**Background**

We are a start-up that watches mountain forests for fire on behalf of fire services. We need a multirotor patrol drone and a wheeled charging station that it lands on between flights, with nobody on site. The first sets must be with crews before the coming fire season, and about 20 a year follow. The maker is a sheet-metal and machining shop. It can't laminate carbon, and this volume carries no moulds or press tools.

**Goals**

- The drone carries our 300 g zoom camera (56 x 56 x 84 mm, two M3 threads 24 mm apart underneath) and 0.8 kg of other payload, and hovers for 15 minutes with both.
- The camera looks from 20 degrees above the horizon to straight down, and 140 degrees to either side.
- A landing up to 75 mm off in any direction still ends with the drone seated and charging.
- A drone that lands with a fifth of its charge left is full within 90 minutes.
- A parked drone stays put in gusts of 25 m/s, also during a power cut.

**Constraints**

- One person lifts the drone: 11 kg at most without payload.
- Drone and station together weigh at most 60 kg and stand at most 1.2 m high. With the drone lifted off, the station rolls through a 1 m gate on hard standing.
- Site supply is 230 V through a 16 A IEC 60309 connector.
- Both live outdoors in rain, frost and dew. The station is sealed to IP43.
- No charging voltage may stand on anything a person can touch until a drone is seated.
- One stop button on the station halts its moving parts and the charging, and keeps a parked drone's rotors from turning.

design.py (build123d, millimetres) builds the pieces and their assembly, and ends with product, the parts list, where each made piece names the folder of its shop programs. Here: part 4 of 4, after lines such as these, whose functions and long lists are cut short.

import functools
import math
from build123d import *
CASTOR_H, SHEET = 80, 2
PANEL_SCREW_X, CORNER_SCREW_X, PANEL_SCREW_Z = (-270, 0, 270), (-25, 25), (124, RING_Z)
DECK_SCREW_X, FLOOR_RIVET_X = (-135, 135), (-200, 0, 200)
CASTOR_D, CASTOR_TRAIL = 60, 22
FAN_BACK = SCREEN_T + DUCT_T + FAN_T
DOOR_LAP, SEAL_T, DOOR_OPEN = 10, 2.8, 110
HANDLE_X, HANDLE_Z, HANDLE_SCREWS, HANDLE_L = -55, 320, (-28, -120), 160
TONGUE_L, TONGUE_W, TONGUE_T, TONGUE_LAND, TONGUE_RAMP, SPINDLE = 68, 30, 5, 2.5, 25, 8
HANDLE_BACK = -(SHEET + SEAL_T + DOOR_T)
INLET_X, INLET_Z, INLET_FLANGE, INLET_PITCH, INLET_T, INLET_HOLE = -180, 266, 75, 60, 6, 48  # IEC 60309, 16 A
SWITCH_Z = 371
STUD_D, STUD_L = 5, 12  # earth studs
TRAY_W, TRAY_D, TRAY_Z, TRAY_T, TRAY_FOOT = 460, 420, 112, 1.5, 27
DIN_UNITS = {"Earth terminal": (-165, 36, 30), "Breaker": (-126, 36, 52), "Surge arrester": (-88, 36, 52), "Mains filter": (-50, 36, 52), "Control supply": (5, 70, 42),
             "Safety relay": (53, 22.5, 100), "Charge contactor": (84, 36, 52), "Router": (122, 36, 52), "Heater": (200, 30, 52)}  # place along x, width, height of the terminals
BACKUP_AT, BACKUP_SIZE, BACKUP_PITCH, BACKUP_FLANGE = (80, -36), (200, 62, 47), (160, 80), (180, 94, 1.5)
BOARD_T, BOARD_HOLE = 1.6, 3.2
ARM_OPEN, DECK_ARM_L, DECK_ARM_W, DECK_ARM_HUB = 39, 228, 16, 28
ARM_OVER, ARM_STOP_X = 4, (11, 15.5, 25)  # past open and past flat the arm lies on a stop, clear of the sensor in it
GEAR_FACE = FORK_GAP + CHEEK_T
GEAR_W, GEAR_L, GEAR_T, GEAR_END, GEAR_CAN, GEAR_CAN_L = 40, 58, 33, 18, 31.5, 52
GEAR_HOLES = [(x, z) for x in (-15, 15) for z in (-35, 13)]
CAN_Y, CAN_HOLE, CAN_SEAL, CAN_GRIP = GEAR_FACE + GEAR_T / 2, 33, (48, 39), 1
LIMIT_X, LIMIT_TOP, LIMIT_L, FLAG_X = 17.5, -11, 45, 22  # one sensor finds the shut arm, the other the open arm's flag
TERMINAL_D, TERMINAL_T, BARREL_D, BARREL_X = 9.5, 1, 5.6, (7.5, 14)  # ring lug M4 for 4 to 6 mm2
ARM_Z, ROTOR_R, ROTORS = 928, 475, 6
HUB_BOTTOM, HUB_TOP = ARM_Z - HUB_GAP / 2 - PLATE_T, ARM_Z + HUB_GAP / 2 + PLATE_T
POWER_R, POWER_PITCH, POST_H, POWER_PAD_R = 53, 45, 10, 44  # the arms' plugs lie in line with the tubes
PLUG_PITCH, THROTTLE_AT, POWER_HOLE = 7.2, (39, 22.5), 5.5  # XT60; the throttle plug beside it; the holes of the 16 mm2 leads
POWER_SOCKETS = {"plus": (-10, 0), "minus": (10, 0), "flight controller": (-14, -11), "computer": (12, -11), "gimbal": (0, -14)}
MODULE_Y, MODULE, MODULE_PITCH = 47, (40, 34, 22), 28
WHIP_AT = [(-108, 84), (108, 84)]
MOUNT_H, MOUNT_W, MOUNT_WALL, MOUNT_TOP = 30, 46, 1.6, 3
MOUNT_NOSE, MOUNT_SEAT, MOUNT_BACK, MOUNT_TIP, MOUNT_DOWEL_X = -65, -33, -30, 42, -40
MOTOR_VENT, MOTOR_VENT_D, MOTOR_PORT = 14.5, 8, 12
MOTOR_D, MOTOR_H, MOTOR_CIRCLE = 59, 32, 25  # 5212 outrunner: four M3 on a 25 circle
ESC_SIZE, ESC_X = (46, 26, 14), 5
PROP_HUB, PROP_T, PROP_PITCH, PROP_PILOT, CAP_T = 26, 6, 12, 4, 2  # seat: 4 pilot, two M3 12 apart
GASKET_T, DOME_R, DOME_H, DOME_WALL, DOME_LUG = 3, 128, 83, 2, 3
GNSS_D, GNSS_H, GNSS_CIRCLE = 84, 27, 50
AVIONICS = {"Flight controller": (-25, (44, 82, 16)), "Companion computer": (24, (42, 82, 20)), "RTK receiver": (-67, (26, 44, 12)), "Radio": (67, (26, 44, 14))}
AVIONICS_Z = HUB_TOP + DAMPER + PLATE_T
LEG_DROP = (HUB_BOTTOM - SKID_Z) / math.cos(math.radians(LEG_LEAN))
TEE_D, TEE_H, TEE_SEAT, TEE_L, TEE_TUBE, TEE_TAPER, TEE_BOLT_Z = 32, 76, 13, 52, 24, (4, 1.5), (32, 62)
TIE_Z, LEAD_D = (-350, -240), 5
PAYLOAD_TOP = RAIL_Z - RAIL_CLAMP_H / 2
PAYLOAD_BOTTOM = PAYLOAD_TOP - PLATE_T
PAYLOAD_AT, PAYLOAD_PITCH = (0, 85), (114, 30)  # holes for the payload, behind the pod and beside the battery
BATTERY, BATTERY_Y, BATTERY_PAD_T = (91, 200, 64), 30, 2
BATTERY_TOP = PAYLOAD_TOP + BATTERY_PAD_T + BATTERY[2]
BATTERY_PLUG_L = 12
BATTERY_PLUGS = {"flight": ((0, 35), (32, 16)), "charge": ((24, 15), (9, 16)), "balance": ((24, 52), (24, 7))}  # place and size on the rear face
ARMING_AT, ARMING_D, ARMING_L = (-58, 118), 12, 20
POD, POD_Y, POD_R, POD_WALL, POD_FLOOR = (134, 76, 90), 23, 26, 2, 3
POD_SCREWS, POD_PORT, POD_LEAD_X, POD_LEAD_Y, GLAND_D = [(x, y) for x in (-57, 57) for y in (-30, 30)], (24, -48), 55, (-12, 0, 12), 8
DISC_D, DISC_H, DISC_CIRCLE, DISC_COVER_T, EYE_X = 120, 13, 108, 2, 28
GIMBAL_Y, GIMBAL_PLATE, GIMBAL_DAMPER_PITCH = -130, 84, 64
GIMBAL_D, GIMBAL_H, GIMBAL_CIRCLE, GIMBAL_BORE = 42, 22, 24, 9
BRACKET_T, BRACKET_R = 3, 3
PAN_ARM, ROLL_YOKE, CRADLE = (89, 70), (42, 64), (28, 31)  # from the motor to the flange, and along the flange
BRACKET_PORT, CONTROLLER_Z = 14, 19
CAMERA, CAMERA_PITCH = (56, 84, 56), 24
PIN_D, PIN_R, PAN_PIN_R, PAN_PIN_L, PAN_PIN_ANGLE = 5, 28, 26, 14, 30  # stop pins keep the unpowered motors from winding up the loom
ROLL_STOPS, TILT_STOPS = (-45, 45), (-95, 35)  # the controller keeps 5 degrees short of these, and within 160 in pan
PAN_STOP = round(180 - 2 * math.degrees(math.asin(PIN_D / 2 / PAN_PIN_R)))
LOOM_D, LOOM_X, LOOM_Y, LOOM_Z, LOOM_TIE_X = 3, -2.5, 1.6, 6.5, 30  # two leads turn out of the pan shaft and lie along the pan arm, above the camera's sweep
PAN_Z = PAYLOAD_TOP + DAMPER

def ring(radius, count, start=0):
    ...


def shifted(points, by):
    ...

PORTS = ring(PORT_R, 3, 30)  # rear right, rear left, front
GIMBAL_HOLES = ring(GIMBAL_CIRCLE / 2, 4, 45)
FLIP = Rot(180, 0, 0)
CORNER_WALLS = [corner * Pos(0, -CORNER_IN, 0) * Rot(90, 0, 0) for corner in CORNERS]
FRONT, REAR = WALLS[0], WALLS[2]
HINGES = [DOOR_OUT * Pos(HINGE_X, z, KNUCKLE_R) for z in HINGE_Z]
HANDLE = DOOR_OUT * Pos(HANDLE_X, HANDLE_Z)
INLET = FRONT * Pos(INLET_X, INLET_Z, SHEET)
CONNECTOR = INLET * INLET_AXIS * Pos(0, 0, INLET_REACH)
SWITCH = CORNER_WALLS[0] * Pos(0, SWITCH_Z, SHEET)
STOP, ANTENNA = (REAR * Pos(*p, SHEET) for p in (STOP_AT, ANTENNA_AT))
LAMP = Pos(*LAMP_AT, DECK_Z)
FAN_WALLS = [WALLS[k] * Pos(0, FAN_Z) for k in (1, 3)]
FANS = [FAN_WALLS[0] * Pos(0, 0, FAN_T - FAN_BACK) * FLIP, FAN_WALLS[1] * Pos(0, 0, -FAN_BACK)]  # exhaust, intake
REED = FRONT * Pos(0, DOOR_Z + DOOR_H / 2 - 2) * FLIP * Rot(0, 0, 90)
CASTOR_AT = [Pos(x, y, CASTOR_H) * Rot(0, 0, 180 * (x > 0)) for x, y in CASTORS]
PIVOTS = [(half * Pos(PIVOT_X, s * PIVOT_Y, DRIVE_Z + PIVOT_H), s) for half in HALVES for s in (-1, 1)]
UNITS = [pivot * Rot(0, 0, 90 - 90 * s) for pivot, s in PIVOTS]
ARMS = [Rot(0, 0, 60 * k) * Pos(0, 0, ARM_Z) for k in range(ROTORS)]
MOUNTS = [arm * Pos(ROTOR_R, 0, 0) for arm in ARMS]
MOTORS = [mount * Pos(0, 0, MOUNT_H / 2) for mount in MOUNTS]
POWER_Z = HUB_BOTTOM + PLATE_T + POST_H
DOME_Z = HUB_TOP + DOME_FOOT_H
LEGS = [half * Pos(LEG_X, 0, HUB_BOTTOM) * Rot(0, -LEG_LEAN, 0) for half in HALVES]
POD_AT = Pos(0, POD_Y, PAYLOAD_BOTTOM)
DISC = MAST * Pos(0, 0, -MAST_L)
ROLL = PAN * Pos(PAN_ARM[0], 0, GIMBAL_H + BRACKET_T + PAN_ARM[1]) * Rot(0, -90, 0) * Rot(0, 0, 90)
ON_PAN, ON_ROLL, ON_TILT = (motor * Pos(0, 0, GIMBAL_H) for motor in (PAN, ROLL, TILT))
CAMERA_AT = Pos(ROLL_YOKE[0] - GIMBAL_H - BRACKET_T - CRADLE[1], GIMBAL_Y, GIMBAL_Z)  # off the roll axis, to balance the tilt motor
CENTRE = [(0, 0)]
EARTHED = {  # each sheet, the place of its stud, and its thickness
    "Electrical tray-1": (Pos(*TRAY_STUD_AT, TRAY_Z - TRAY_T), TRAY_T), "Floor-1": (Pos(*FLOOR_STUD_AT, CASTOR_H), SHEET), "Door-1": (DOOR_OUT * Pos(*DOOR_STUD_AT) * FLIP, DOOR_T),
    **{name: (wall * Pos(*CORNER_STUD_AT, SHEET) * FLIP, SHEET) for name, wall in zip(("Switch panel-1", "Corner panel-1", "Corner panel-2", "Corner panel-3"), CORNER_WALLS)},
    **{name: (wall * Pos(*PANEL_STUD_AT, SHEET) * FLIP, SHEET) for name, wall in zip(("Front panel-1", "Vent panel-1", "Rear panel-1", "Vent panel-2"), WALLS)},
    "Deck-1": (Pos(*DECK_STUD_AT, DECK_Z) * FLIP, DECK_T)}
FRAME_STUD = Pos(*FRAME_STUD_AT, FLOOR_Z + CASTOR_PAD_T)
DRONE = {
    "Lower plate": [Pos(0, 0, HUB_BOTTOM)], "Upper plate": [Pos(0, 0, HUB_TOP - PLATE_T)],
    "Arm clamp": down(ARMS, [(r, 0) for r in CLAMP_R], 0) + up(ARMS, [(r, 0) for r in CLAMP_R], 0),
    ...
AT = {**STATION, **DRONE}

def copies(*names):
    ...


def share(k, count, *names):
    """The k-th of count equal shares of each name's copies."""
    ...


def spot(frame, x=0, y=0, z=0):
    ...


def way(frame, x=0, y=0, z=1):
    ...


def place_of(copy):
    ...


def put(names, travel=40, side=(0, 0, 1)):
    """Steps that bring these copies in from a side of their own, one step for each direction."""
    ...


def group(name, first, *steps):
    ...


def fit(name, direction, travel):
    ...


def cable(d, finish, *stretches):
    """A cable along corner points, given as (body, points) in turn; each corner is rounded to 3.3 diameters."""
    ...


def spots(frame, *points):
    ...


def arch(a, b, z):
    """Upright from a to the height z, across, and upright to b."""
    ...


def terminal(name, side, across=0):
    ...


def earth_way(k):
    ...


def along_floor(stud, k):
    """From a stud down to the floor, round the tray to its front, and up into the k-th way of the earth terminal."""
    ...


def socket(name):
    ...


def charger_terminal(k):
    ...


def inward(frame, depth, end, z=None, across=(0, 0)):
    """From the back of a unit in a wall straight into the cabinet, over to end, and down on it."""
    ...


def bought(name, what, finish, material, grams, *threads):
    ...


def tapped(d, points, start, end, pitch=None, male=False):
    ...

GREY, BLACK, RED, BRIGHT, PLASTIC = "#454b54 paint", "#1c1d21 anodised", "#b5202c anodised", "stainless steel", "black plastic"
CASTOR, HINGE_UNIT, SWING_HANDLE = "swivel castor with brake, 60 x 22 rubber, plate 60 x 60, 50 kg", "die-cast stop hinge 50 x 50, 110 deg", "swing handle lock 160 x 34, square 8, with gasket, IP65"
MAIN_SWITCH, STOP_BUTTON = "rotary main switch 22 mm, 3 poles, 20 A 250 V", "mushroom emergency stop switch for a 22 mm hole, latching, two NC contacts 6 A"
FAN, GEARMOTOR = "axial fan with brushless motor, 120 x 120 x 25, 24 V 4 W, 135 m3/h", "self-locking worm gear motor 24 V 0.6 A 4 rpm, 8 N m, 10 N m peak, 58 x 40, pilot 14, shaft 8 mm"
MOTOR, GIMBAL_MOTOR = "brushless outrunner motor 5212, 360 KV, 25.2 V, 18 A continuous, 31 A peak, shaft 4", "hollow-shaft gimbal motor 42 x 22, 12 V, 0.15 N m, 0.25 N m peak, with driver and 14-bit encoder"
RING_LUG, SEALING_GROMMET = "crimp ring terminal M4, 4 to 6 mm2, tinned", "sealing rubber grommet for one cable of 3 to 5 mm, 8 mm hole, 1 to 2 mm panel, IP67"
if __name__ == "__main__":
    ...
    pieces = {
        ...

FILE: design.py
        **bought("Safety relay", "two-channel safety relay 24 V, contacts 6 A, DIN rail clip", "yellow plastic", "pa6", 180),

        **bought("Charge contactor", "DC contactor 2 poles 32 A, coil 24 V, DIN rail clip", "light grey plastic", "pa6", 240),
        **bought("Router", "LTE and Wi-Fi router 24 V 5 W, DIN rail clip", "blue plastic", "pc", 230),
        **bought("Heater", "PTC cabinet heater 230 V 30 W with thermostat and thermal fuse, DIN rail clip", "aluminium", "aluminium", 260),
        **bought("Charger", "enclosed lithium charger 230 V to 25.2 V 20 A, fused, RS-485, with terminal cover and flanges, 225 x 124 x 41", "aluminium", "aluminium", 1100),
        **bought("Hinge fixed leaf", HINGE_UNIT, "#24272c paint", "zinc", 40), **bought("Hinge door leaf", HINGE_UNIT, "#24272c paint", "zinc", 35),
        **bought("Handle housing", SWING_HANDLE, "#33373e paint", "zinc", 130, tapped(4, [(0, z) for z in HANDLE_SCREWS], 0, 5.5)),
        **bought("Handle lever", SWING_HANDLE, "#24272c paint", "zinc", 110, tapped(6, CENTRE, HANDLE_BACK - TONGUE_T + 0.3, HANDLE_BACK + 10)),
        **bought("Door switch", "reed door switch 24 V, self-adhesive", "white plastic", "abs", 6),
        **bought("Mains inlet", "IEC 60309 angled panel inlet 230 V 16 A 2P+E, IP44", "#1c5fc4 plastic", "pa6", 130),
        **bought("Mains connector", "IEC 60309 angled connector 230 V 16 A 2P+E, IP44, with cord grip", "#d8d8d4 plastic", "pa6", 160),
        **bought("Main switch body", MAIN_SWITCH, PLASTIC, "pa6", 14, tapped(22, CENTRE, -14, 0, 1.5, True)), **bought("Main switch knob", MAIN_SWITCH, PLASTIC, "pa6", 10),
        **bought("Main switch contacts", MAIN_SWITCH, "grey plastic", "pa6", 60),
        **bought("Stop button body", STOP_BUTTON, "yellow plastic", "pa6", 14, tapped(22, CENTRE, -14, 0, 1.5, True)), **bought("Stop button head", STOP_BUTTON, "red plastic", "pa6", 14),
        **bought("Stop button contacts", STOP_BUTTON, "grey plastic", "pa6", 28),
        **bought("Station antenna", "puck antenna LTE and 2.4 GHz, M22 stud", PLASTIC, "abs", 60, tapped(22, CENTRE, -14, 0, 1.5, True)),
        **bought("Status lamp", "LED globe signal lamp 24 V 1 W, 22 mm hole, IP65", "white plastic", "pc", 35, tapped(22, CENTRE, -20, 0, 1.5, True)),
        **bought("Panel nut", "panel nut M22 x 1.5", "grey plastic", "pa6", 3, tapped(22, CENTRE, 0, 5, 1.5)),
        **bought("Fan frame", FAN, PLASTIC, "pbt, glass-filled", 102), **bought("Fan rotor", FAN, "dark grey plastic", "pbt, glass-filled", 70),
        **bought("Fan guard", "wire finger guard, 120", "chrome", "steel", 38), **bought("Fan screen", "filter screen 120, mesh 0.8", BRIGHT, "stainless steel", 25),
        **bought("Pivot bush", "flanged plain bush 12 x 14 x 9, flange 20, plastic", "dark grey plastic", "filled pa6 with solid lubricant", 0.8),
        **bought("Gearmotor", GEARMOTOR, "zinc alloy", "zinc alloy", 390, [{"male": False, "d": 4, "pitch": 0.7, "from": [x, GEAR_FACE, z], "to": [x, GEAR_FACE + 6, z]} for x, z in GEAR_HOLES]),
        **bought("Gearmotor shaft", GEARMOTOR, "steel", "steel", 19),
        **bought("Limit sensor", "inductive proximity sensor M8 x 1 x 45, 24 V, flush, 4 mm on steel and aluminium, IP67", "nickel", "brass", 14, tapped(8, CENTRE, 0, LIMIT_L, 1, True)),

        **bought("Board post", "hexagon standoff M3 x 10, female-female, 5.5 across flats, aluminium", "aluminium", "aluminium", 0.5, tapped(3, CENTRE, 0, POST_H)),
        **bought("Battery stop", "hexagon standoff M3 x 10, female-female, 5.5 across flats, nylon", PLASTIC, "pa6", 0.2, tapped(3, CENTRE, 0, POST_H)),
        **bought("Hub grommet", "open rubber grommet, 40 mm hole, 1.5 mm panel", "black rubber", "rubber", 4),
        **bought("Port grommet", "open rubber grommet, 14 mm hole, 1.5 mm panel", "black rubber", "rubber", 0.8),
        **{k: v for name in ("Tray grommet", "Signal grommet", "Pod grommet") for k, v in bought(name, SEALING_GROMMET, "black rubber", "rubber", 0.3).items()},
        **bought("Power module", "potted power module 25.2 V 200 A with current and voltage sensors and solid-state main switch, CAN", "aluminium", "aluminium", 60, tapped(3, ring(MODULE_PITCH / 2, 2), 0, 6)),
        **bought("Arming switch", "piezo push switch 12 mm with lamp ring, 24 V 0.2 A, IP68", "aluminium", "aluminium", 8, tapped(ARMING_D, CENTRE, -ARMING_L, 0, 1, True)),
        **bought("Arming switch nut", "panel nut M12 x 1", "nickel", "brass", 1.5, tapped(ARMING_D, CENTRE, 0, 2.5, 1)),
        **bought("Cable bush", "rubber grommet bush, 14 mm hole, bore 9, 3 mm panel", "black rubber", "rubber", 0.4),
        **bought("Plate bush", "rubber grommet bush, 14 mm hole, bore 9, 1.5 mm panel", "black rubber", "rubber", 0.3),
        **bought("Whip antenna", "whip antenna 2.4 GHz with SMA bulkhead", PLASTIC, "tpe on brass", 12, tapped(6.35, CENTRE, -8, 0, 0.706, True)),
        **bought("Whip nut", "SMA bulkhead nut 1/4-36", "brass", "brass", 0.5, tapped(6.35, CENTRE, 0, 2, 0.706)),
        **bought("Motor base", MOTOR, BLACK, "aluminium 7075", 27, tapped(3, ring(MOTOR_CIRCLE / 2, 4), 0, 4)), **bought("Motor windings", MOTOR, "copper", "copper on silicon steel", 92),
        **bought("Motor bell", MOTOR, "#3b3c42 anodised", "aluminium and steel", 86, tapped(3, ring(PROP_PITCH / 2, 2, 90), MOTOR_H, MOTOR_H - 5)),
        **bought("Speed controller", "potted brushless speed controller 25.2 V 40 A", PLASTIC, "epoxy", 32),
        **bought("Propeller CCW", "carbon propeller 17 x 5.8 inch, anticlockwise", "#2c2d31 plastic", "carbon composite", 30),
        **bought("Propeller CW", "carbon propeller 17 x 5.8 inch, clockwise", "#2c2d31 plastic", "carbon composite", 30),
        # Four dampers carry the avionics (0.3 kg) at 18 Hz and the gimbal (0.75 kg) at 20 Hz; the rotors hover at over 70 Hz
        **bought("Avionics damper", "hollow silicone rubber damping ball 15, for 8 mm holes, 1 N/mm", "black rubber", "silicone rubber", 1.8),
        **bought("Gimbal damper", "hollow silicone rubber damping ball 15, for 8 mm holes, 3 N/mm", "#c4cad6 rubber", "silicone rubber", 1.8),
        **bought("Flight controller", "flight controller 5 V 2.5 W with inertial sensors and barometer", "orange plastic", "abs", 60),
        **bought("Companion computer", "companion computer 5 V 6 W in a heat-sink case", "aluminium", "aluminium", 110),
        **bought("RTK receiver", "RTK satellite receiver 5 V 1 W", PLASTIC, "abs", 25), **bought("Radio", "video and telemetry radio 12 V 4 W", "aluminium", "aluminium", 35),
        **bought("GNSS antenna", "dual-band satellite antenna with CAN compass and base gasket, 5 V, IP67", "#5d636b plastic", "asa", 90, tapped(3, ring(GNSS_CIRCLE / 2, 3), 0, 7)),
        **bought("Skid cap", "ribbed rubber tube plug 18 x 1", "black rubber", "rubber", 2), **bought("Cable tie", "cable tie 2.5 x 160, nylon, 80 N", PLASTIC, "pa6", 0.4),
        **bought("Battery", "lithium polymer battery 6S 22.2 V 22 Ah 25 C with protection board and thermistor, QS10 180 A plug, XT60 charge plug and 9-pin balance plug", "#202228 plastic", "lithium polymer", 2500),
        **bought("Battery strap", "hook-and-loop battery strap 20 x 400", "#b5202c fabric", "fabric", 8),
        **bought("Charge balancer", "potted 6S charge balancer 25.2 V 20 A with 25 A fuse, reverse-blocking switch, thermistor input and CAN, IP67", "aluminium", "aluminium", 70),
        **bought("Landing camera", "downward camera module 5 V 0.5 W, IP67", PLASTIC, "abs", 8), **bought("Rangefinder", "laser rangefinder sensor 5 V 0.4 W, 12 m, IP67", PLASTIC, "abs", 10),
        **bought("Gimbal stator", GIMBAL_MOTOR, BLACK, "aluminium and copper", 48, tapped(3, GIMBAL_HOLES, 0, 5.5)),
        **bought("Gimbal rotor", GIMBAL_MOTOR, BLACK, "aluminium and steel", 42, tapped(3, GIMBAL_HOLES, GIMBAL_H, GIMBAL_H - 5.5)),
        **bought("Pan stop pin", "round standoff M3 x 14, female-female, 5 across, aluminium", BLACK, "aluminium", 0.5, tapped(3, CENTRE, 0, PAN_PIN_L)),
        **bought("Gimbal stop pin", "round standoff M3 x 25, female-female, 5 across, aluminium", BLACK, "aluminium", 0.9, tapped(3, CENTRE, 0, GIMBAL_H + BRACKET_T)),
        **bought("Loom tie", "cable tie 2.5 x 160, nylon, 80 N", PLASTIC, "pa6", 0.4),
        **bought("Gimbal controller", "gimbal controller 12 V 1 W, CAN", PLASTIC, "abs", 12),
        **bought("Camera", "zoom camera 12 V 4 W with inertial sensor, IP54", "#1c1d21 paint", "aluminium", 300, tapped(3, ring(CAMERA_PITCH / 2, 2, 90), -CAMERA[2] / 2, 6 - CAMERA[2] / 2)),
    }
    pieces["Battery strap"]["flexible"] = pieces["Cable tie"]["flexible"] = pieces["Loom tie"]["flexible"] = pieces["Pad facing"]["flexible"] = pieces["Floor rivet"]["set"] = pieces["Rivet mandrel"]["set"] = True

    def earthing(sheet):
        return [f"{name}-{list(EARTHED).index(sheet) + 1}" for name in ("Earth stud", "Earth nut")]

    rotors, deck_arms = [f"rotor {k + 1}" for k in range(ROTORS)], [f"deck arm {k + 1}" for k in range(4)]
    moving = {
        **{name: [*share(k, ROTORS, "Motor bell", "Propeller cap", "Propeller screw"), f"Propeller {'CW' if k % 2 else 'CCW'}-{k // 2 + 1}"] for k, name in enumerate(rotors)},
        "pan": [*share(0, 3, "Gimbal rotor", "Rotor screw"), *share(0, 2, "Stator screw"), "Pan arm-1", "Gimbal stator-2", "Gimbal controller-1", "Cable bush-1", "Cable bush-4",
                "Pan stop pin-2", "Gimbal stop pin-1", "Stop pin screw-2", "Stop pin screw-3", "Loom tie-1"],
        "roll": [*share(1, 3, "Gimbal rotor", "Rotor screw"), *share(1, 2, "Stator screw"), "Roll yoke-1", "Gimbal stator-3", "Cable bush-2", "Cable bush-5", "Gimbal stop pin-2", "Stop pin screw-4"],
        "tilt": [*share(2, 3, "Gimbal rotor", "Rotor screw"), *copies("Camera cradle", "Camera", "Camera screw"), "Cable bush-3"],
    }
    bodies = {
        "station": ["Plinth rail-1"],
        "drone": [c for c in copies(*DRONE) if not any(c in some for some in moving.values())], **moving,
        **{name: share(k, 4, "Deck arm", "Arm pad", "Pad facing", "Pivot shaft", "Cross screw", "Gearmotor shaft") for k, name in enumerate(deck_arms)},
        "door": [*copies("Door", "Door seal", "Hinge door leaf", "Door screw", "Door nut", "Handle housing", "Handle screw", "Door magnet"), *earthing("Door-1")],
        "latch": copies("Handle lever", "Latch tongue", "Tongue screw"), "main switch": ["Main switch knob-1"], "stop button": ["Stop button head-1"],
        **{f"fan {k + 1}": [f"Fan rotor-{k + 1}"] for k in range(2)},
        **{f"castor {k + 1}": [f"Castor fork-{k + 1}"] for k in range(4)}, **{f"wheel {k + 1}": [f"Castor wheel-{k + 1}"] for k in range(4)},
    }

    def hinge(name, on, frame, axis=(0, 0, 1), **more):
        return {"name": name, "type": "hinge", "on": on, "moves": name, "at": spot(frame), "axis": way(frame, *axis), **more}

    joints = [
        {"name": "flight", "type": "slide", "on": "station", "moves": "drone", "at": [0, 0, ARM_Z], "axis": [0, 0, 1], "range": [0, 500], "loose": True, "holds_by": "load"},
        *[hinge(name, "drone", MOTORS[k], (0, 0, -1 if k % 2 else 1)) for k, name in enumerate(rotors)],
        hinge("pan", "drone", ON_PAN, range=[-PAN_STOP, PAN_STOP]), hinge("roll", "pan", ON_ROLL, range=list(ROLL_STOPS)), hinge("tilt", "roll", ON_TILT, range=list(TILT_STOPS)),
        *[hinge(name, "station", PIVOTS[k][0], (0, -1, 0), range=[-ARM_OVER, ARM_OPEN + 90 + ARM_OVER]) for k, name in enumerate(deck_arms)],
        hinge("door", "station", HINGES[0], (0, 1, 0), range=[0, DOOR_OPEN], after={"latch": 90}, holds_by="hand"),
        hinge("latch", "door", HANDLE, range=[0, 90], holds_by=["Latch tongue-1", "Front panel-1"]),
        hinge("main switch", "station", SWITCH, range=[0, 90], holds_by=["Main switch knob-1", "Main switch body-1"]),
        {"name": "stop button", "type": "slide", "on": "station", "moves": "stop button", "at": spot(STOP), "axis": way(STOP, 0, 0, -1), "range": [0, 5], "holds_by": ["Stop button head-1", "Stop button body-1"]},
        *[hinge(f"fan {k + 1}", "station", FANS[k]) for k in range(2)],
        *[hinge(f"castor {k + 1}", "station", CASTOR_AT[k]) for k in range(4)],
        *[hinge(f"wheel {k + 1}", f"castor {k + 1}", CASTOR_AT[k] * Pos(-CASTOR_TRAIL, 0, CASTOR_D / 2 - CASTOR_H), (0, 1, 0)) for k in range(4)],
    ]
    drives = [
        # Hover with the payload is 17.4 N a rotor, 0.38 N m at 4400 rpm; full thrust is 34 N, 0.75 N m at 6200 rpm
        *[{"joint": name, "by": [f"Motor windings-{k + 1}", f"Motor bell-{k + 1}"], "rated": 0.45, "peak": 0.8, "speed": 37200} for k, name in enumerate(rotors)],
        *[{"joint": name, "by": [f"Gimbal stator-{k + 1}", f"Gimbal rotor-{k + 1}"], "rated": rated, "peak": 0.25, "speed": 90} for k, (name, rated) in enumerate((("pan", 0.15), ("roll", 0.1), ("tilt", 0.1)))],
        *[{"joint": name, "by": [f"Gearmotor-{k + 1}", f"Gearmotor shaft-{k + 1}"], "rated": 8, "peak": 10, "speed": 20} for k, name in enumerate(deck_arms)],
        *[{"joint": f"fan {k + 1}", "by": [f"Fan frame-{k + 1}", f"Fan rotor-{k + 1}"], "rated": 0.006, "peak": 0.012, "speed": 13800} for k in range(2)],
    ]

    def joined(how, names, hosts):
        """Each copy with its host; hosts share the copies equally, in turn."""
        names, hosts = (copies(v) if isinstance(v, str) else v for v in (names, hosts))
        return [[name, hosts[k * len(hosts) // len(names)], how] for k, name in enumerate(names)]

    def onward(name):
        return copies(name)[1:] + copies(name)[:1]

    nut_hosts = [f"{ring_of} {part}-{k + 1}" for part, holes in (("rail", PANEL_SCREW_X), ("corner", CORNER_SCREW_X)) for k in range(4) for _ in holes for ring_of in ("Plinth", "Top")]
    nut_hosts += [rail for rail in copies("Top rail") for _ in DECK_SCREW_X] + onward("Top corner") + copies("Deck beam")
    post_rails = [4, 4, 2, 2]
    joins = [
        # MAG fillet and butt welds, and one stud weld
        ["Frame earth stud-1", "Castor pad-3", "weld"],
        *(j for level in ("Plinth", "Top") for j in joined("weld", f"{level} corner", f"{level} rail") + joined("weld", f"{level} corner", onward(f"{level} rail"))),
        *(j for level in ("Plinth", "Top") for j in joined("weld", "Post", [f"{level} rail-{k}" for k in post_rails])),
        *(j for rail in ("Top rail-2", "Top rail-4") for j in joined("weld", "Deck beam", [rail])),
        *(j for hosts in (onward("Plinth corner"), onward("Plinth rail")) for j in joined("weld", "Castor pad", hosts)),
        *joined("crimp", "Rivet nut", nut_hosts), *joined("crimp", "Deck nut", "Deck"), *joined("crimp", "Skid rivet nut", "Skid"),
        # Clinch fasteners, bushes and spring pins are sold oversize, and are drawn as they sit in their holes
        *(j for name, host in (("Floor nut", "Floor"), ("Tray nut", "Electrical tray"), ("Board standoff", "Electrical tray"), ("Inlet nut", "Front panel"), ("Hinge nut", "Front panel"),
                               ("Door nut", "Door"), ("Clamp nut", "Lower plate"), ("Pivot bush", "Pivot fork"), ("Mount dowel", "Motor mount"), ("Skid cap", "Skid")) for j in joined("press", name, host)),
        *joined("press", "Earth stud", list(EARTHED)), *joined("snap", "Drain plug", "Floor"),
        *joined("press", "Mains connector", "Mains inlet"),  # plugged in by hand and held by its contacts and its lid's catch
        *joined("press", "Root dowel", copies("Arm clamp")[2 * ROTORS::2]),
        *joined("clamp", copies(*DIN_UNITS), "DIN rail"), *joined("clamp", "Motor mount", "Arm tube"),
        *(j for k in range(2) for j in joined("clamp", share(k, 2, "Arm clamp"), "Arm tube")), *joined("clamp", "Rail clamp", "Payload rail"),
        # Acrylic foam tape or contact adhesive; cyanoacrylate under the pads' facings; epoxy under speed controllers; polyurethane sealant under arm stops, hub wall, and the screwed contact rails and pads
        *joined("glue", "Cable bush", copies("Pan arm", "Roll yoke", "Camera cradle", "Pan arm", "Roll yoke")), *joined("glue", "Plate bush", "Gimbal plate"),
        *joined("glue", "Can seal", "Drive plate"), *joined("glue", "Contact rail", "Drive plate"), *joined("glue", "Contact pad", "Contact rail"),
        *joined("glue", "Arm stop", "Drive plate"), *joined("glue", "Hub wall", "Lower plate"),
        *(j for name, part in (("Panel gasket", "rail"), ("Corner gasket", "corner")) for j in joined("glue", name, [f"{level} {part}-{k + 1}" for k in range(4) for level in ("Plinth", "Top")])),
        *(j for name, host in (("Door seal", "Door"), ("Door magnet", "Door"), ("Door switch", "Front panel"), ("Arm pad", "Deck arm"), ("Speed controller", "ESC cover"),
                               ("Pad facing", "Arm pad"), ("Battery pad", "Payload tray"), ("Charge balancer", "Charge pod"), ("Landing camera", "Sensor cover"),
                               ("Rangefinder", "Sensor cover"), ("Gimbal controller", "Pan arm")) for j in joined("glue", name, host)),
        *joined("glue", copies(*AVIONICS), "Avionics tray"),
        *joined("tie", "Cable tie", "Leg"), *joined("tie", "Loom tie", "Pan arm"), *joined("tie", "Battery strap", "Battery"), *joined("tie", "Battery strap", "Payload tray"),
    ]

    BELOW, ABOVE = (0, 0, -1), [0, 0, 1]

    def unit(k, count, *names, travel=40, side=(0, 0, 1)):
        """The parts of one bought unit, put as one."""
        parts = share(k, count, *names)
        return [{"put": parts, "from": way(place_of(parts[0]), *side), "travel": travel}]

    def earthed(sheet):
        stud, nut = earthing(sheet)
        return put([stud], side=BELOW) + put([nut])

    def drive_unit(k):
        mine = functools.partial(share, k, 4)
        bushes = [{"put": [bush], "path": [way(place_of(bush), 0, 0, 8.3), [0, 0, 50]]} for bush in mine("Pivot bush")]
        return group(f"arm drive {k + 1}", mine("Pivot fork"), bushes, unit(k, 4, "Gearmotor", "Gearmotor shaft", side=(0, 1, 0)), put(mine("Gearmotor screw"), 60),
                     put(mine("Deck arm"), 60), put(mine("Pivot shaft"), 50, BELOW), put(mine("Cross screw")), put(mine("Arm pad")), put(mine("Pad facing")))

    def drive_plate(k):
        mine = functools.partial(share, k, 2)
        return group(f"drive plate {k + 1}", mine("Drive plate"), put(mine("Limit sensor"), 100), put(mine("Limit sensor nut"), 70), put(mine("Arm stop")),
                     *[drive_unit(n) + fit(f"arm drive {n + 1}", ABOVE, 90) for n in (2 * k, 2 * k + 1)], put(mine("Fork screw"), 80), put(mine("Can seal"), 70),
                     put(mine("Contact rail"), 80), put(mine("Contact rail screw")), put(mine("Contact pad"), 80), put(mine("Contact stud"), 80),
                     *[put(mine(name), 70) for name in ("Contact spacer", "Contact washer", "Contact lug", "Contact nut")], put(mine("Left hood", "Right hood"), 80), put(mine("Hood screw"), 80))

    def powered_arm(k):
        mine = functools.partial(share, k, ROTORS)
        return group(f"arm {k + 1}", mine("Motor mount"), unit(k, ROTORS, "Motor base", "Motor windings", "Motor bell"), put(mine("Motor screw")),
                     put(mine("Arm tube"), 50, BELOW), put(mine("Mount dowel")), put(mine("Pinch screw"), 60),
                     group(f"controller {k + 1}", mine("ESC cover"), put(mine("Speed controller"))), fit(f"controller {k + 1}", BELOW, 40), put(mine("ESC cover screw")))

    def landing_leg(k):
        mine = functools.partial(share, k, 2)
        return group(f"leg {k + 1}", mine("Skid tee"), put(mine("Skid"), 250), put(mine("Skid bolt")), put(mine("Skid nut")), put(mine("Skid cap")),
                     put(mine("Skid rivet nut")), put(mine("Skid lug")), put(mine("Skid lug screw")), put(mine("Leg"), 80), put(mine("Tee bolt"), 60), put(mine("Tee nut")))

    def gimbal_motor(k):
        return unit(k, 3, "Gimbal stator", "Gimbal rotor")

    def vent_panel(k):
        mine = functools.partial(share, k, 2)
        return group(f"vent panel {k + 1}", mine("Vent panel"), earthed(*mine("Vent panel")), put(mine("Fan screen")), put(mine("Fan duct")),
                     [{"put": mine("Fan frame", "Fan rotor"), "from": way(FAN_WALLS[k], *BELOW), "travel": 40}],
                     put(mine("Fan guard")), put(mine("Fan screw"), 60), put(mine("Fan nut")))

    frame = [
        {"put": ["Plinth rail-1"]}, *put(["Plinth corner-1", "Plinth corner-4"], 60), *put(["Plinth rail-2", "Plinth rail-4"], 60), *put(["Plinth corner-2", "Plinth corner-3"], 60),
        *put(["Plinth rail-3"], 60), *put("Castor pad", 60), *put("Post", 60, (-1, 0, 0)), *put("Top rail", 60), *put("Top corner", 60), *put("Deck beam", 60),
        *put("Frame earth stud"), *put("Rivet nut"), *put("Panel gasket"), *put("Corner gasket"), *put(copies("Earth nut")[-1:]),
        *group("floor", ["Floor-1"], put("Floor nut"), put("Drain plug", side=BELOW), earthed("Floor-1")), *fit("floor", BELOW, 40), *put(copies("Floor rivet", "Rivet mandrel")),
        *(step for k in range(4) for step in unit(k, 4, "Castor plate", "Castor fork", "Castor wheel", side=BELOW)), *put("Castor screw", 90),
    ]
    tray = group("tray", ["Electrical tray-1"], put("Tray nut"), put("Board standoff", side=BELOW), earthed("Electrical tray-1"), put("DIN rail"), put("DIN rail screw"),
                 *[put(name, 420, (1, 0, 0)) for name in DIN_UNITS],
                 put("Charger", 60), put("Charger screw", 60), put("Backup battery", 60), put("Backup screw", 60), put("Controller board", 80), put("Board screw", 80))
    door = group("door", ["Door-1"], put("Door nut"), earthed("Door-1"), put("Door seal", side=BELOW), put("Door magnet"),
                 unit(0, 1, "Handle housing", "Handle lever"), put("Handle screw"), *[unit(k, 2, "Hinge door leaf", "Hinge fixed leaf") for k in range(2)], put("Door screw"))
    front = group("front", ["Front panel-1"], put("Hinge nut"), put("Inlet nut"), earthed("Front panel-1"), put("Door switch"), put("Mains inlet"), put("Inlet screw", 110),
                  put("Hinge shim"), door, fit("door", way(FRONT), 60), put("Hinge screw"), put("Latch tongue", side=BELOW), put("Tongue screw"))
    rear = group("rear", ["Rear panel-1"], earthed("Rear panel-1"), unit(0, 1, "Stop button body", "Stop button head"), put("Station antenna"), put(["Panel nut-2", "Panel nut-3"]), put("Stop button contacts", side=BELOW))
    corner = group("switch corner", ["Switch panel-1"], earthed("Switch panel-1"), unit(0, 1, "Main switch body", "Main switch knob"), put(["Panel nut-1"]), put("Main switch contacts", side=BELOW))
    station = [  # deck and drives are plugged in while the frame's sides are open
        *frame, *tray, {"put": ["@tray"], "path": [[0, 0, 70], [0, -650, 0]]}, *put("Tray screw", 360), *put("Deck gasket"),
        *group("deck", ["Deck-1"], put("Deck nut"), earthed("Deck-1"), put("Status lamp"), put(["Panel nut-4"])), *fit("deck", ABOVE, 60), *put("Deck screw"), *put("Drive gasket"),
        *(step for k in range(2) for step in drive_plate(k) + fit(f"drive plate {k + 1}", ABOVE, 90)), *put("Drive plate screw", 80),
        *front, *fit("front", way(FRONT), 80), *rear, *fit("rear", way(REAR), 80), *(step for k in range(2) for step in vent_panel(k) + fit(f"vent panel {k + 1}", way(FAN_WALLS[k]), 80)),
        *corner, *fit("switch corner", way(SWITCH), 80),
        *(step for k, panel in enumerate(copies("Corner panel"), 1) for step in group(f"corner {k}", [panel], earthed(panel)) + fit(f"corner {k}", way(CORNER_WALLS[k]), 80)),
        *put("Panel screw"), *put("Mains connector", 60),
    ]
    hub_top = group("hub top", ["Upper plate-1"], put("Avionics damper"), put(share(1, 2, "Port grommet")), put(share(1, 2, "Arm clamp"), side=BELOW))
    sensors = group("sensors", ["Sensor cover-1"], put("Landing camera"), put("Rangefinder"))
    pod = group("pod", ["Charge pod-1"], put("Pod grommet"), put("Sensor mast", side=BELOW), put("Mast screw", 100), put("Charge balancer", 80, (1, 0, 0)), sensors, fit("sensors", BELOW, 40), put("Sensor cover screw"))
    pan_arm = group("pan arm", ["Pan arm-1"], put(["Pan stop pin-2", "Gimbal stop pin-1"]), put(["Stop pin screw-2", "Stop pin screw-3"]))
    payload = group(
        "payload", ["Gimbal plate-1"], gimbal_motor(0), put("Pan motor screw"), put("Plate bush"), put(["Pan stop pin-1"]), put(["Stop pin screw-1"]),
        put("Gimbal damper", side=BELOW), put("Payload tray", side=BELOW), put("Tray grommet"), put("Signal grommet"),
        put("Arming switch"), put("Arming switch nut"), put("Battery stop"), put("Battery stop screw"), put("Battery pad"), pan_arm, fit("pan arm", BELOW, 40), put(share(0, 3, "Rotor screw"), 100), put("Gimbal controller", 130),
        gimbal_motor(1), put(share(0, 2, "Stator screw")), put("Roll yoke"), put(share(1, 3, "Rotor screw"), 100), gimbal_motor(2), put(share(1, 2, "Stator screw")), put(["Gimbal stop pin-2"]), put(["Stop pin screw-4"]),
        put("Camera cradle"), put(share(2, 3, "Rotor screw"), 80), put("Cable bush", 20), [{"put": ["Loom tie-1"], "in_place": "tied"}], put("Camera", 90, (0, -1, 0)), put("Camera screw"),
        pod, fit("pod", BELOW, 40), put("Pod screw"), put("Rail clamp"),
        put("Rail bolt", 60), put("Rail nut"))
    # The hub is bolted up loosely, the arms slide in and are pinned, and then the bolts are drawn tight; so are the rail nuts, once the rails are in
    drone = group(
        "drone", ["Lower plate-1"], put("Clamp nut"), put("Hub grommet"), put(share(0, 2, "Port grommet")), put("Power module"), put("Module screw"),
        put("Board post"), put(share(0, 2, "Post screw")), put("Power board"), put(share(1, 2, "Post screw")), put("Hub standoff"), put("Standoff screw"),
        put("Whip antenna"), put("Whip nut"), put("Rail hanger", side=BELOW), put("Hanger screw"), put(share(0, 2, "Arm clamp"), side=BELOW), put("Hub wall"), hub_top, fit("hub top", ABOVE, 40),
        put("Clamp bolt", 60), put("Leg socket", 60, BELOW), put("Leg socket bolt", 60), [{"put": copies("Hanger brace"), "from": BELOW, "travel": 110}], put("Brace screw", 15),
        *[powered_arm(k) + fit(f"arm {k + 1}", way(ARMS[k], 1, 0, 0), 95) for k in range(ROTORS)], put("Root dowel"),
        put("Avionics tray"), *[put(name) for name in AVIONICS], put("Dome gasket", 50),
        group("dome", ["Dome-1"], put("GNSS antenna"), put("GNSS screw", 90)), fit("dome", ABOVE, 60), put("Dome screw", 100),
        payload, fit("payload", BELOW, 60), put("Payload rail", 290, BELOW), put("Rail set screw"),
        *[landing_leg(k) + fit(f"leg {k + 1}", way(LEGS[k], *BELOW), 70) for k in range(2)], put("Leg bolt", 45), put("Leg nut", 20), [{"put": copies("Cable tie"), "in_place": "tied"}],
        put("Battery", 240, (0, 1, 0)), [{"put": copies("Battery strap"), "in_place": "wound"}], put("Propeller CCW"), put("Propeller CW"), put("Propeller cap"), put("Propeller screw"))

    # Station rails:
    # 230 V, 3.3 A: cord > 16 A inlet > main switch > 10 A, 30 mA breaker > surge arrester > filter > charger, control supply and heater.
    # Earth: inlet > terminal > one wire to the frame's stud and to each sheet's; the door's comes from the front panel.
    # 25.2 V, 20 A: charger > two-pole charge contactor > left pads (plus) and right pads (minus). RS-485 starts and stops the charger, and reads its volts and amps.
    # 24 V, 4.2 A: control supply > controller board (5 V logic, lamp, the fans' thermistor, eight limit sensors, door switch) and router.
    #   In a power cut: backup battery > third pole of the main switch > control supply. The board then keeps the fans off, and releases no drone until the mains is back and the battery has recharged.
    # 24 V arm supply, 3.3 A: control supply > safety relay > the board's four H-bridges > gearmotors, and its two fan outputs > fans; also the contactor's coil and the pads' 2 mA pilot. The two-channel stop button opens the safety relay.
    #   Each bridge has a shunt that the board reads. It limits opening to 0.74 A (10 N m) and closing to 0.3 A (3.7 N m: 85 N on the skid, 145 N at the pad's root).
    #   An arm that stalls before its shut sensor opens again; a stall after it, with the drone's signature on the pilot, is the clamp.
    #   The pilot tells bare, shorted and rightly seated pads apart. The contactor closes only on a seated drone, and opens at zero current before the arms do.
    # At the controller board each JST housing has one pin-out: VH 3 supply and arm supply, VH 2 gearmotors, XH 4 router and charger, XH 3 inputs, XH 2 switched outputs, PH 3 pilot, PH 2 door switch.
    # Drone rails:
    # 22.2 V, 59 A in hover and 175 A at full thrust: battery > 180 A plug > power module > 16 mm2 leads > power board > six XT60 plugs (29 A each) > 4 mm2 leads > 40 A speed controllers > motors (sensorless, no brakes).
    #   The power module gives volts, amps and charge to the flight controller, and its main switch is worked by the arming switch.
    #   A docked drone arms only while its balancer sees the pilot on the skids, and disarms without it, so the stop button stops its rotors too. In flight nothing cuts them.
    # 25.2 V, 20 A: skids > fused balancer > plus and minus to the battery's charge plug; a loom of seven cell taps and the thermistor's pair to its balance plug; CAN to the companion computer.
    # 12 V, 2 A from the power board: radio, gimbal controller, each gimbal motor's own driver and encoder, and the camera. CAN and video run from the gimbal to the companion computer.
    # 5 V, 3 A from the power board: flight controller with the compass, companion computer, RTK receiver with the satellite antenna, landing camera and rangefinder.
    # But for the earth, battery, arm and charge leads, each cable is a loom of two or more cores, or coaxial; small plugs and the earth lugs are left out
    RED_LEAD, BLACK_LEAD, GREY_LEAD, EARTH_LEAD = "#c8242e plastic", "black rubber", "grey plastic", "green plastic"
    gland, board_top = spot(CONNECTOR, 38, 12, 16), POWER_Z + BOARD_T
    tray_stud, floor_stud, door_stud, panel_stud = (spot(EARTHED[sheet][0], 0, 0, STUD_L) for sheet in ("Electrical tray-1", "Floor-1", "Door-1", "Front panel-1"))

    def fixed(d, finish, points):
        return cable(d, finish, ("station", points))

    def aboard(d, finish, points):
        return cable(d, finish, ("drone", points))

    def barrel(lug, past=0):
        return spot(lug, BARREL_X[1] + past, 0, BARREL_D / 2)

    def battery_plug(name, across=0, above=0):
        x, z = BATTERY_PLUGS[name][0]
        return x + across, BATTERY_Y + BATTERY[1] / 2 + BATTERY_PLUG_L, BATTERY_TOP - BATTERY[2] + z + above

    def to_battery(lead_y, start_z, end, z):
        """From the balancer up through the tray, back along the battery, and round into a plug on its rear."""
        turn = end[1] + 20
        return [*spots(POD_AT, (30, 22, start_z), (POD_LEAD_X, lead_y, -22)), (POD_LEAD_X, POD_Y + lead_y, z), (POD_LEAD_X + 4, turn, z), (end[0], turn, end[2]), end]

    def to_computer(lead_y, offset, across):
        """From the pod up through the tray and the left ports, and into the companion computer."""
        (x, y), = shifted([offset], PORTS[1])
        end = avionics_end("Companion computer", 1, across)
        return [spot(POD_AT, -POD_LEAD_X, lead_y, -22), (-POD_LEAD_X, POD_Y + lead_y, 860), (x, y, 893), (x, y, HUB_TOP + 32), (x + 22, y + 18, HUB_TOP + 32), (end[0], y + 18, end[2]), end]

    def avionics_end(name, side, across=0):
        x, (_, length, height) = AVIONICS[name]
        return x + across, side * (length / 2 - 0.8), AVIONICS_Z + height / 2

    def to_hub(name, side, *onward_points):
        """From a socket round the tray's edge."""
        start = avionics_end(name, side)
        return [start, (start[0], side * 60, start[2]), *onward_points]

    def round_flange(bracket, reach, rise, z):
        """Round the edge of a gimbal bracket's flange, and from behind into the hollow shaft of the motor on it."""
        return spots(bracket, *[(reach + x, y, BRACKET_T + h) for x, y, h in ((-4, 30, z), (17, 30, z), (17, 0, rise), (-8, 0, rise))])

    gimbal_feed = [(*POWER_SOCKETS["gimbal"], z) for z in (POWER_Z, 895)]
    gimbal_data = [avionics_end("Companion computer", -1, -10), (14, -70, AVIONICS_Z + 10), (*PORTS[2], AVIONICS_Z + 2), (*PORTS[2], 890)]
    module_z, module_ends = HUB_BOTTOM - 17, (MODULE_Y - MODULE[1] / 2, MODULE_Y + MODULE[1] / 2)
    poles = ((RED_LEAD, POWER_SOCKETS["plus"][0]), (BLACK_LEAD, POWER_SOCKETS["minus"][0]))
    module_port, plug_z = (PORTS[0][0] - 2.2, PORTS[0][1] - 2.2), board_top + 4 - ARM_Z
    cables = [
        fixed(8, "#565b63 rubber", [gland, (gland[0] + 24, gland[1], gland[2]), (20, -455, 90), (170, -435, 22), (320, -425, 4), (500, -410, 4)]),
        fixed(8, GREY_LEAD, [spot(INLET, 0, 0, -24), (INLET_X, -300, INLET_Z), (200, -260, SWITCH_Z - 12), spot(SWITCH, -6, -12, -100), spot(SWITCH, -6, -12, -47)]),
        fixed(8, GREY_LEAD, inward(SWITCH, 47, terminal("Breaker", -1), 290, (6, 12))),
        fixed(3.5, EARTH_LEAD, [spot(INLET, 10, -12, -24), (INLET_X + 10, -330, INLET_Z - 12), (*earth_way(13)[:2], 220), earth_way(13)]),
        *[fixed(3.5, EARTH_LEAD, arch(stud, earth_way(k), z)) for stud, k, z in ((tray_stud, 0, 180), (floor_stud, 10, 200), (spot(FRAME_STUD, 0, 0, STUD_L), 11, 210))],
        *[fixed(3.5, EARTH_LEAD, along_floor(stud, k)) for k, (stud, _) in enumerate(list(EARTHED.values())[3:], 1)],
        cable(3.5, EARTH_LEAD, ("station", [panel_stud, (panel_stud[0], -320, panel_stud[2]), (200, -310, panel_stud[2])]), ("door", [(door_stud[0], -350, door_stud[2]), door_stud])),
        fixed(5, GREY_LEAD, arch(terminal("Breaker", 1), terminal("Surge arrester", 1), 195)),
        fixed(5, GREY_LEAD, arch(terminal("Surge arrester", -1), terminal("Mains filter", -1), 195)),
        fixed(5, GREY_LEAD, arch(terminal("Mains filter", 1, 1), terminal("Control supply", 1, 1), 195)),
        fixed(7, GREY_LEAD, arch(terminal("Mains filter", 1, -1), charger_terminal(0), 215)),
        fixed(5, GREY_LEAD, arch(terminal("Mains filter", 1), terminal("Heater", 1), 262)),
        *[fixed(5, finish, arch(charger_terminal(n), terminal("Charge contactor", 1, s), z)) for finish, n, s, z in ((RED_LEAD, 6, -1, 245), (BLACK_LEAD, 4, 1, 255))],
        *[fixed(LEAD_D, RED_LEAD if k > 1 else BLACK_LEAD, [barrel(lug), *arch(barrel(lug, 30), terminal("Charge contactor", -1, -1 if k > 1 else 1), 300 + 8 * k)]) for k, lug in enumerate(AT["Contact lug"])],
        fixed(3, GREY_LEAD, arch(terminal("Charge contactor", -1), socket("pads"), 222)),
        fixed(3, GREY_LEAD, arch(charger_terminal(2), socket("charger"), 200)),
        fixed(4, RED_LEAD, arch(terminal("Control supply", -1, 1), socket("supply"), 210)),
        # The backup battery's plus loops through the main switch
        fixed(4, RED_LEAD, arch((-10, -50, TRAY_Z + BACKUP_SIZE[2]), terminal("Control supply", 1, -1), 180)),
        fixed(4, RED_LEAD, [*spots(SWITCH, (6, -12, -47), (6, -12, -92)), (297, -288, 180), (250, -60, 180), (170, -36, 180), (170, -36, TRAY_Z + BACKUP_SIZE[2])]),
        fixed(4, RED_LEAD, arch(terminal("Control supply", -1, -1), terminal("Safety relay", -1, -1), 232)),
        fixed(4, RED_LEAD, arch(terminal("Safety relay", 1, -1), socket("arm supply"), 240)),
        fixed(3, GREY_LEAD, arch(terminal("Safety relay", 1, 1), socket("stop"), 226)),
        fixed(3, GREY_LEAD, arch(terminal("Charge contactor", 1), socket("contactor"), 214)),
        fixed(4, GREY_LEAD, arch(terminal("Router", 1, -1), socket("router"), 206)),
        fixed(3, BLACK_LEAD, inward(ANTENNA, 14, terminal("Router", 1, 1), 280)),
        fixed(5, GREY_LEAD, inward(STOP, 47, terminal("Safety relay", -1, 1), 270, (6, 12))),
        fixed(3, GREY_LEAD, arch(spot(LAMP, 0, 0, -20), socket("lamp"), 290)),
        fixed(2.5, GREY_LEAD, inward(REED * FLIP, 7, socket("door"), 265)),
        *[fixed(3, BLACK_LEAD, inward(wall, FAN_BACK, socket(f"fan {k + 1}"), 236, (40, -56))) for k, wall in enumerate(FAN_WALLS)],
        *[fixed(4, BLACK_LEAD, arch(spot(drive, 0, CAN_Y, GEAR_END - GEAR_L - GEAR_CAN_L - 4), socket(f"motor {n}"), 334 + 5 * n)) for n, drive in zip((3, 4, 1, 2), UNITS)],
        *[fixed(3, GREY_LEAD, arch(spot(sensor, 0, 0, LIMIT_L), socket(f"limit {8 - k}"), 362 - 0.5 * k)) for k, sensor in enumerate(AT["Limit sensor"])],

        *[aboard(8.5, finish, [(x, 0, POWER_Z), (x, 0, module_z), (x, module_ends[0], module_z)]) for finish, x in poles],
        *[aboard(8.5, finish, [(x, module_ends[1], module_z), (x, end[1] + 30, module_z), (x, end[1] + 30, end[2]), end]) for finish, x in poles for end in [battery_plug("flight", x)]],
        aboard(3, GREY_LEAD, [(MODULE[0] / 2, module_port[1], module_z), (*module_port, module_z), (*module_port, HUB_TOP + 32), (50, 66, HUB_TOP + 32), (-15, 66, AVIONICS_Z + 8), avionics_end("Flight controller", 1, 10)]),
        aboard(3, GREY_LEAD, [(*ARMING_AT, PAYLOAD_BOTTOM + ARMING_L), (*ARMING_AT, 875), (-40, MODULE_Y + 10, module_z), (-MODULE[0] / 2, MODULE_Y + 10, module_z)]),
        *[aboard(4.3, finish, spots(arm, (POWER_PAD_R, y, plug_z), (ROTOR_R + MOUNT_NOSE, y, plug_z), (ROTOR_R + ESC_X - ESC_SIZE[0] / 2, y, -4.5)))
          for arm in ARMS for finish, y in ((RED_LEAD, PLUG_PITCH / 2), (BLACK_LEAD, -PLUG_PITCH / 2))],
        *[aboard(2, GREY_LEAD, spots(arm, (*THROTTLE_AT, board_top - ARM_Z), (*THROTTLE_AT, 7), (POWER_R + 2, 0, 7), (ROTOR_R + MOUNT_NOSE, 0, 7), (ROTOR_R + ESC_X - ESC_SIZE[0] / 2, 0, -3))) for arm in ARMS],

        *[aboard(7, BLACK_LEAD, spots(mount, (MOTOR_VENT, 12.2, ESC_SIZE[2] - MOUNT_H / 2), (MOTOR_VENT, MOTOR_VENT + 1, MOUNT_H / 2 + 5))) for mount in MOUNTS],  # three phases of 2.5 mm2
        aboard(3, GREY_LEAD, to_hub("Flight controller", -1, (-25, -60, HUB_TOP + 4), *[(*POWER_SOCKETS["flight controller"], z) for z in (HUB_TOP + 4, board_top)])),
        aboard(3, RED_LEAD, to_hub("Companion computer", -1, (24, -60, HUB_TOP + 4), *[(*POWER_SOCKETS["computer"], z) for z in (HUB_TOP + 4, board_top)])),
        aboard(3, GREY_LEAD, to_hub("Flight controller", 1, (24, 60, avionics_end("Companion computer", 1)[2]), avionics_end("Companion computer", 1))),
        aboard(3, GREY_LEAD, [avionics_end("RTK receiver", -1), (-67, -54, AVIONICS_Z + 7), (-35, -54, AVIONICS_Z + 8), avionics_end("Flight controller", -1, -10)]),
        aboard(3, GREY_LEAD, [avionics_end("Radio", -1), (67, -54, AVIONICS_Z + 8), (34, -54, AVIONICS_Z + 10), avionics_end("Companion computer", -1, 10)]),
        aboard(2.5, BLACK_LEAD, [avionics_end("RTK receiver", 1), (-67, 34, AVIONICS_Z + 6), (-67, 34, AVIONICS_Z + 34), (-2, 0, AVIONICS_Z + 44), (-2, 0, DOME_Z + DOME_H)]),
        aboard(3, GREY_LEAD, [avionics_end("Flight controller", 1, -10), (-35, 54, AVIONICS_Z + 8), (-35, 54, AVIONICS_Z + 34), (2, 0, AVIONICS_Z + 44), (2, 0, DOME_Z + DOME_H)]),  # compass
        *[aboard(2, BLACK_LEAD, [avionics_end("Radio", 1, 4 * s), (67 + 4 * s, 72 if s < 0 else 40, AVIONICS_Z + 7), *([(-70, 72, AVIONICS_Z + 7)] if s < 0 else []), (x, y, AVIONICS_Z + 7),
                                 (x, y, ARM_Z + 4), (*whip, ARM_Z + 4), (*whip, HUB_BOTTOM + 8)]) for s, whip, port in zip((-1, 1), WHIP_AT, PORTS[1::-1]) for x, y in shifted([(2.2 * s, 2.2)], port)],
        *[aboard(LEAD_D, RED_LEAD if k else BLACK_LEAD, [  # it sags below the pod's grommet, so that rain drips off it
            barrel(lug), barrel(lug, 8), *spots(leg, (20, 0, TEE_H - LEG_DROP), (15.2, 0, TIE_Z[0] - 14), (15.2, 0, TIE_Z[1] + 14), (15.2, s * 28, TIE_Z[1] + 50)),
            *spots(POD_AT, (s * 120, POD_PORT[0], POD_PORT[1] - 32), (s * 88, *POD_PORT), (s * 54, *POD_PORT), (s * 36, 28, POD_PORT[1] + 1))])
          for k, (leg, lug, s) in enumerate(zip(LEGS, AT["Skid lug"], (1, -1)))],
        aboard(LEAD_D, RED_LEAD, to_battery(POD_LEAD_Y[2], -44, battery_plug("charge", 0, -PLUG_PITCH / 2), PAYLOAD_TOP + 21)),
        aboard(LEAD_D, BLACK_LEAD, to_battery(POD_LEAD_Y[1], -50, battery_plug("charge", 0, PLUG_PITCH / 2), PAYLOAD_TOP + 30)),
        aboard(LEAD_D, GREY_LEAD, to_battery(POD_LEAD_Y[0], -56, battery_plug("balance"), PAYLOAD_TOP + 54)),  # nine cores of 0.25 mm2
        aboard(3, GREY_LEAD, [spot(POD_AT, -30, 22, -50), *to_computer(POD_LEAD_Y[2], (2.2, 2.2), 10)]),
        *[aboard(3, GREY_LEAD, [*spots(DISC, (s * (EYE_X - 12.5), 0, 4), (s * 2, 0, 4)), spot(POD_AT, s * 2, 0, -55), *to_computer(lead_y, (2.2 * s, -2.2), 2 * s - 9)])
          for s, lead_y in ((-1, POD_LEAD_Y[1]), (1, POD_LEAD_Y[0]))],
        *[cable(LOOM_D, finish, ("drone", [*feed, (x, GIMBAL_Y, 870), (x, GIMBAL_Y, PAN_Z)]),
                ("pan", spots(ON_PAN, (LOOM_X, x, -8), (LOOM_X, x, LOOM_Z), (LOOM_TIE_X + 20, x, LOOM_Z), (PAN_ARM[0] - 18, x, 16), (PAN_ARM[0] - 8, x, 16))))
          for finish, x, feed in ((RED_LEAD, -LOOM_Y, gimbal_feed), (GREY_LEAD, LOOM_Y, gimbal_data))],
        aboard(3, GREY_LEAD, [*gimbal_feed, (0, GIMBAL_Y + 54, 870), (0, GIMBAL_Y + 54, PAN_Z - 4), (0, GIMBAL_Y + GIMBAL_D / 2, PAN_Z - 4)]),
        cable(3, GREY_LEAD, ("pan", spots(ON_PAN, *[(PAN_ARM[0] - 4, 0, BRACKET_T + z) for z in (CONTROLLER_Z + 11, PAN_ARM[1] - GIMBAL_D / 2)]))),
        cable(3, BLACK_LEAD, ("pan", [spot(ON_PAN, PAN_ARM[0] - 4, 17, BRACKET_T + CONTROLLER_Z), *round_flange(ON_PAN, *PAN_ARM, CONTROLLER_Z)]),
              ("roll", [spot(ON_ROLL, 0, 0, BRACKET_T + 9), *round_flange(ON_ROLL, *ROLL_YOKE, 9)]), ("tilt", [spot(CAMERA_AT, CAMERA[0] / 2)])),
        cable(3, GREY_LEAD, ("pan", spots(ROLL, (0, 0, 4))), ("roll", spots(ON_ROLL, (0, 0, BRACKET_T + 7), (ROLL_YOKE[0] - 4, 0, BRACKET_T + 7), (ROLL_YOKE[0] - 4, 0, BRACKET_T + ROLL_YOKE[1] - GIMBAL_D / 2)))),
    ]

    def spin(turns):
        return {name: 360 * turns for name in rotors}

    product = {
        "name": "Hexacopter on a wheeled charging station",
        "yearly": 20,
        "pieces": pieces, "bodies": bodies, "joins": joins, "joints": joints, "drives": drives, "cables": cables,
        "stops": [{"joint": "door", "at": DOOR_OPEN, "between": ["Hinge door leaf-1", "Hinge fixed leaf-1"]}, {"joint": "door", "at": 0, "between": ["Door seal-1", "Front panel-1"]},
                  *({"joint": name, "at": at, "between": [f"Deck arm-{k + 1}", stop]} for k, name in enumerate(deck_arms) for at, stop in zip((-ARM_OVER, ARM_OPEN + 90 + ARM_OVER), share(k, 4, "Arm stop"))),
                  *({"joint": name, "at": at, "between": pair} for name, ends, pair in (("pan", (-PAN_STOP, PAN_STOP), ["Pan stop pin-2", "Pan stop pin-1"]),
                    ("roll", ROLL_STOPS, ["Roll yoke-1", "Gimbal stop pin-1"]), ("tilt", TILT_STOPS, ["Camera cradle-1", "Gimbal stop pin-2"])) for at in ends)],
        "tools": [{"on": "Payload tray-1", "at": [*PAYLOAD_AT, PAYLOAD_BOTTOM], "payload_kg": 0.8}],
        "balances": True,
        "order": [*station, *drone, *fit("drone", ABOVE, 300)],
        "show": [
            {"move": {**spin(2), "flight": 60}, "seconds": 0.8},
            {"move": {**spin(6), "flight": 400, "pan": 90, "tilt": -60}, "seconds": 1.2},
            {"move": {**spin(10), "pan": -90, "roll": 25, "tilt": -90}, "seconds": 1.2},
            {"move": {**spin(14), "flight": 0, "pan": 0, "roll": 0, "tilt": 0}, "seconds": 1.4},
            {"move": {name: ARM_OPEN + 90 for name in deck_arms}, "seconds": 1.5},
            {"light": True, "seconds": 0.5},
        ],
        "spec": {"grams": 51000, "volts": 230, "watts": 750, "ip": 43, "hot": {"Heater-1": 70}, "size": [None, None, 1058],
                 "loads": [*({"joint": name, "newton_metres": 10} for name in deck_arms[:1]), {"on": "Motor mount-1", "newtons": 34, "way": [0, 0, 1], "at": spot(MOTORS[0])}]},
    }
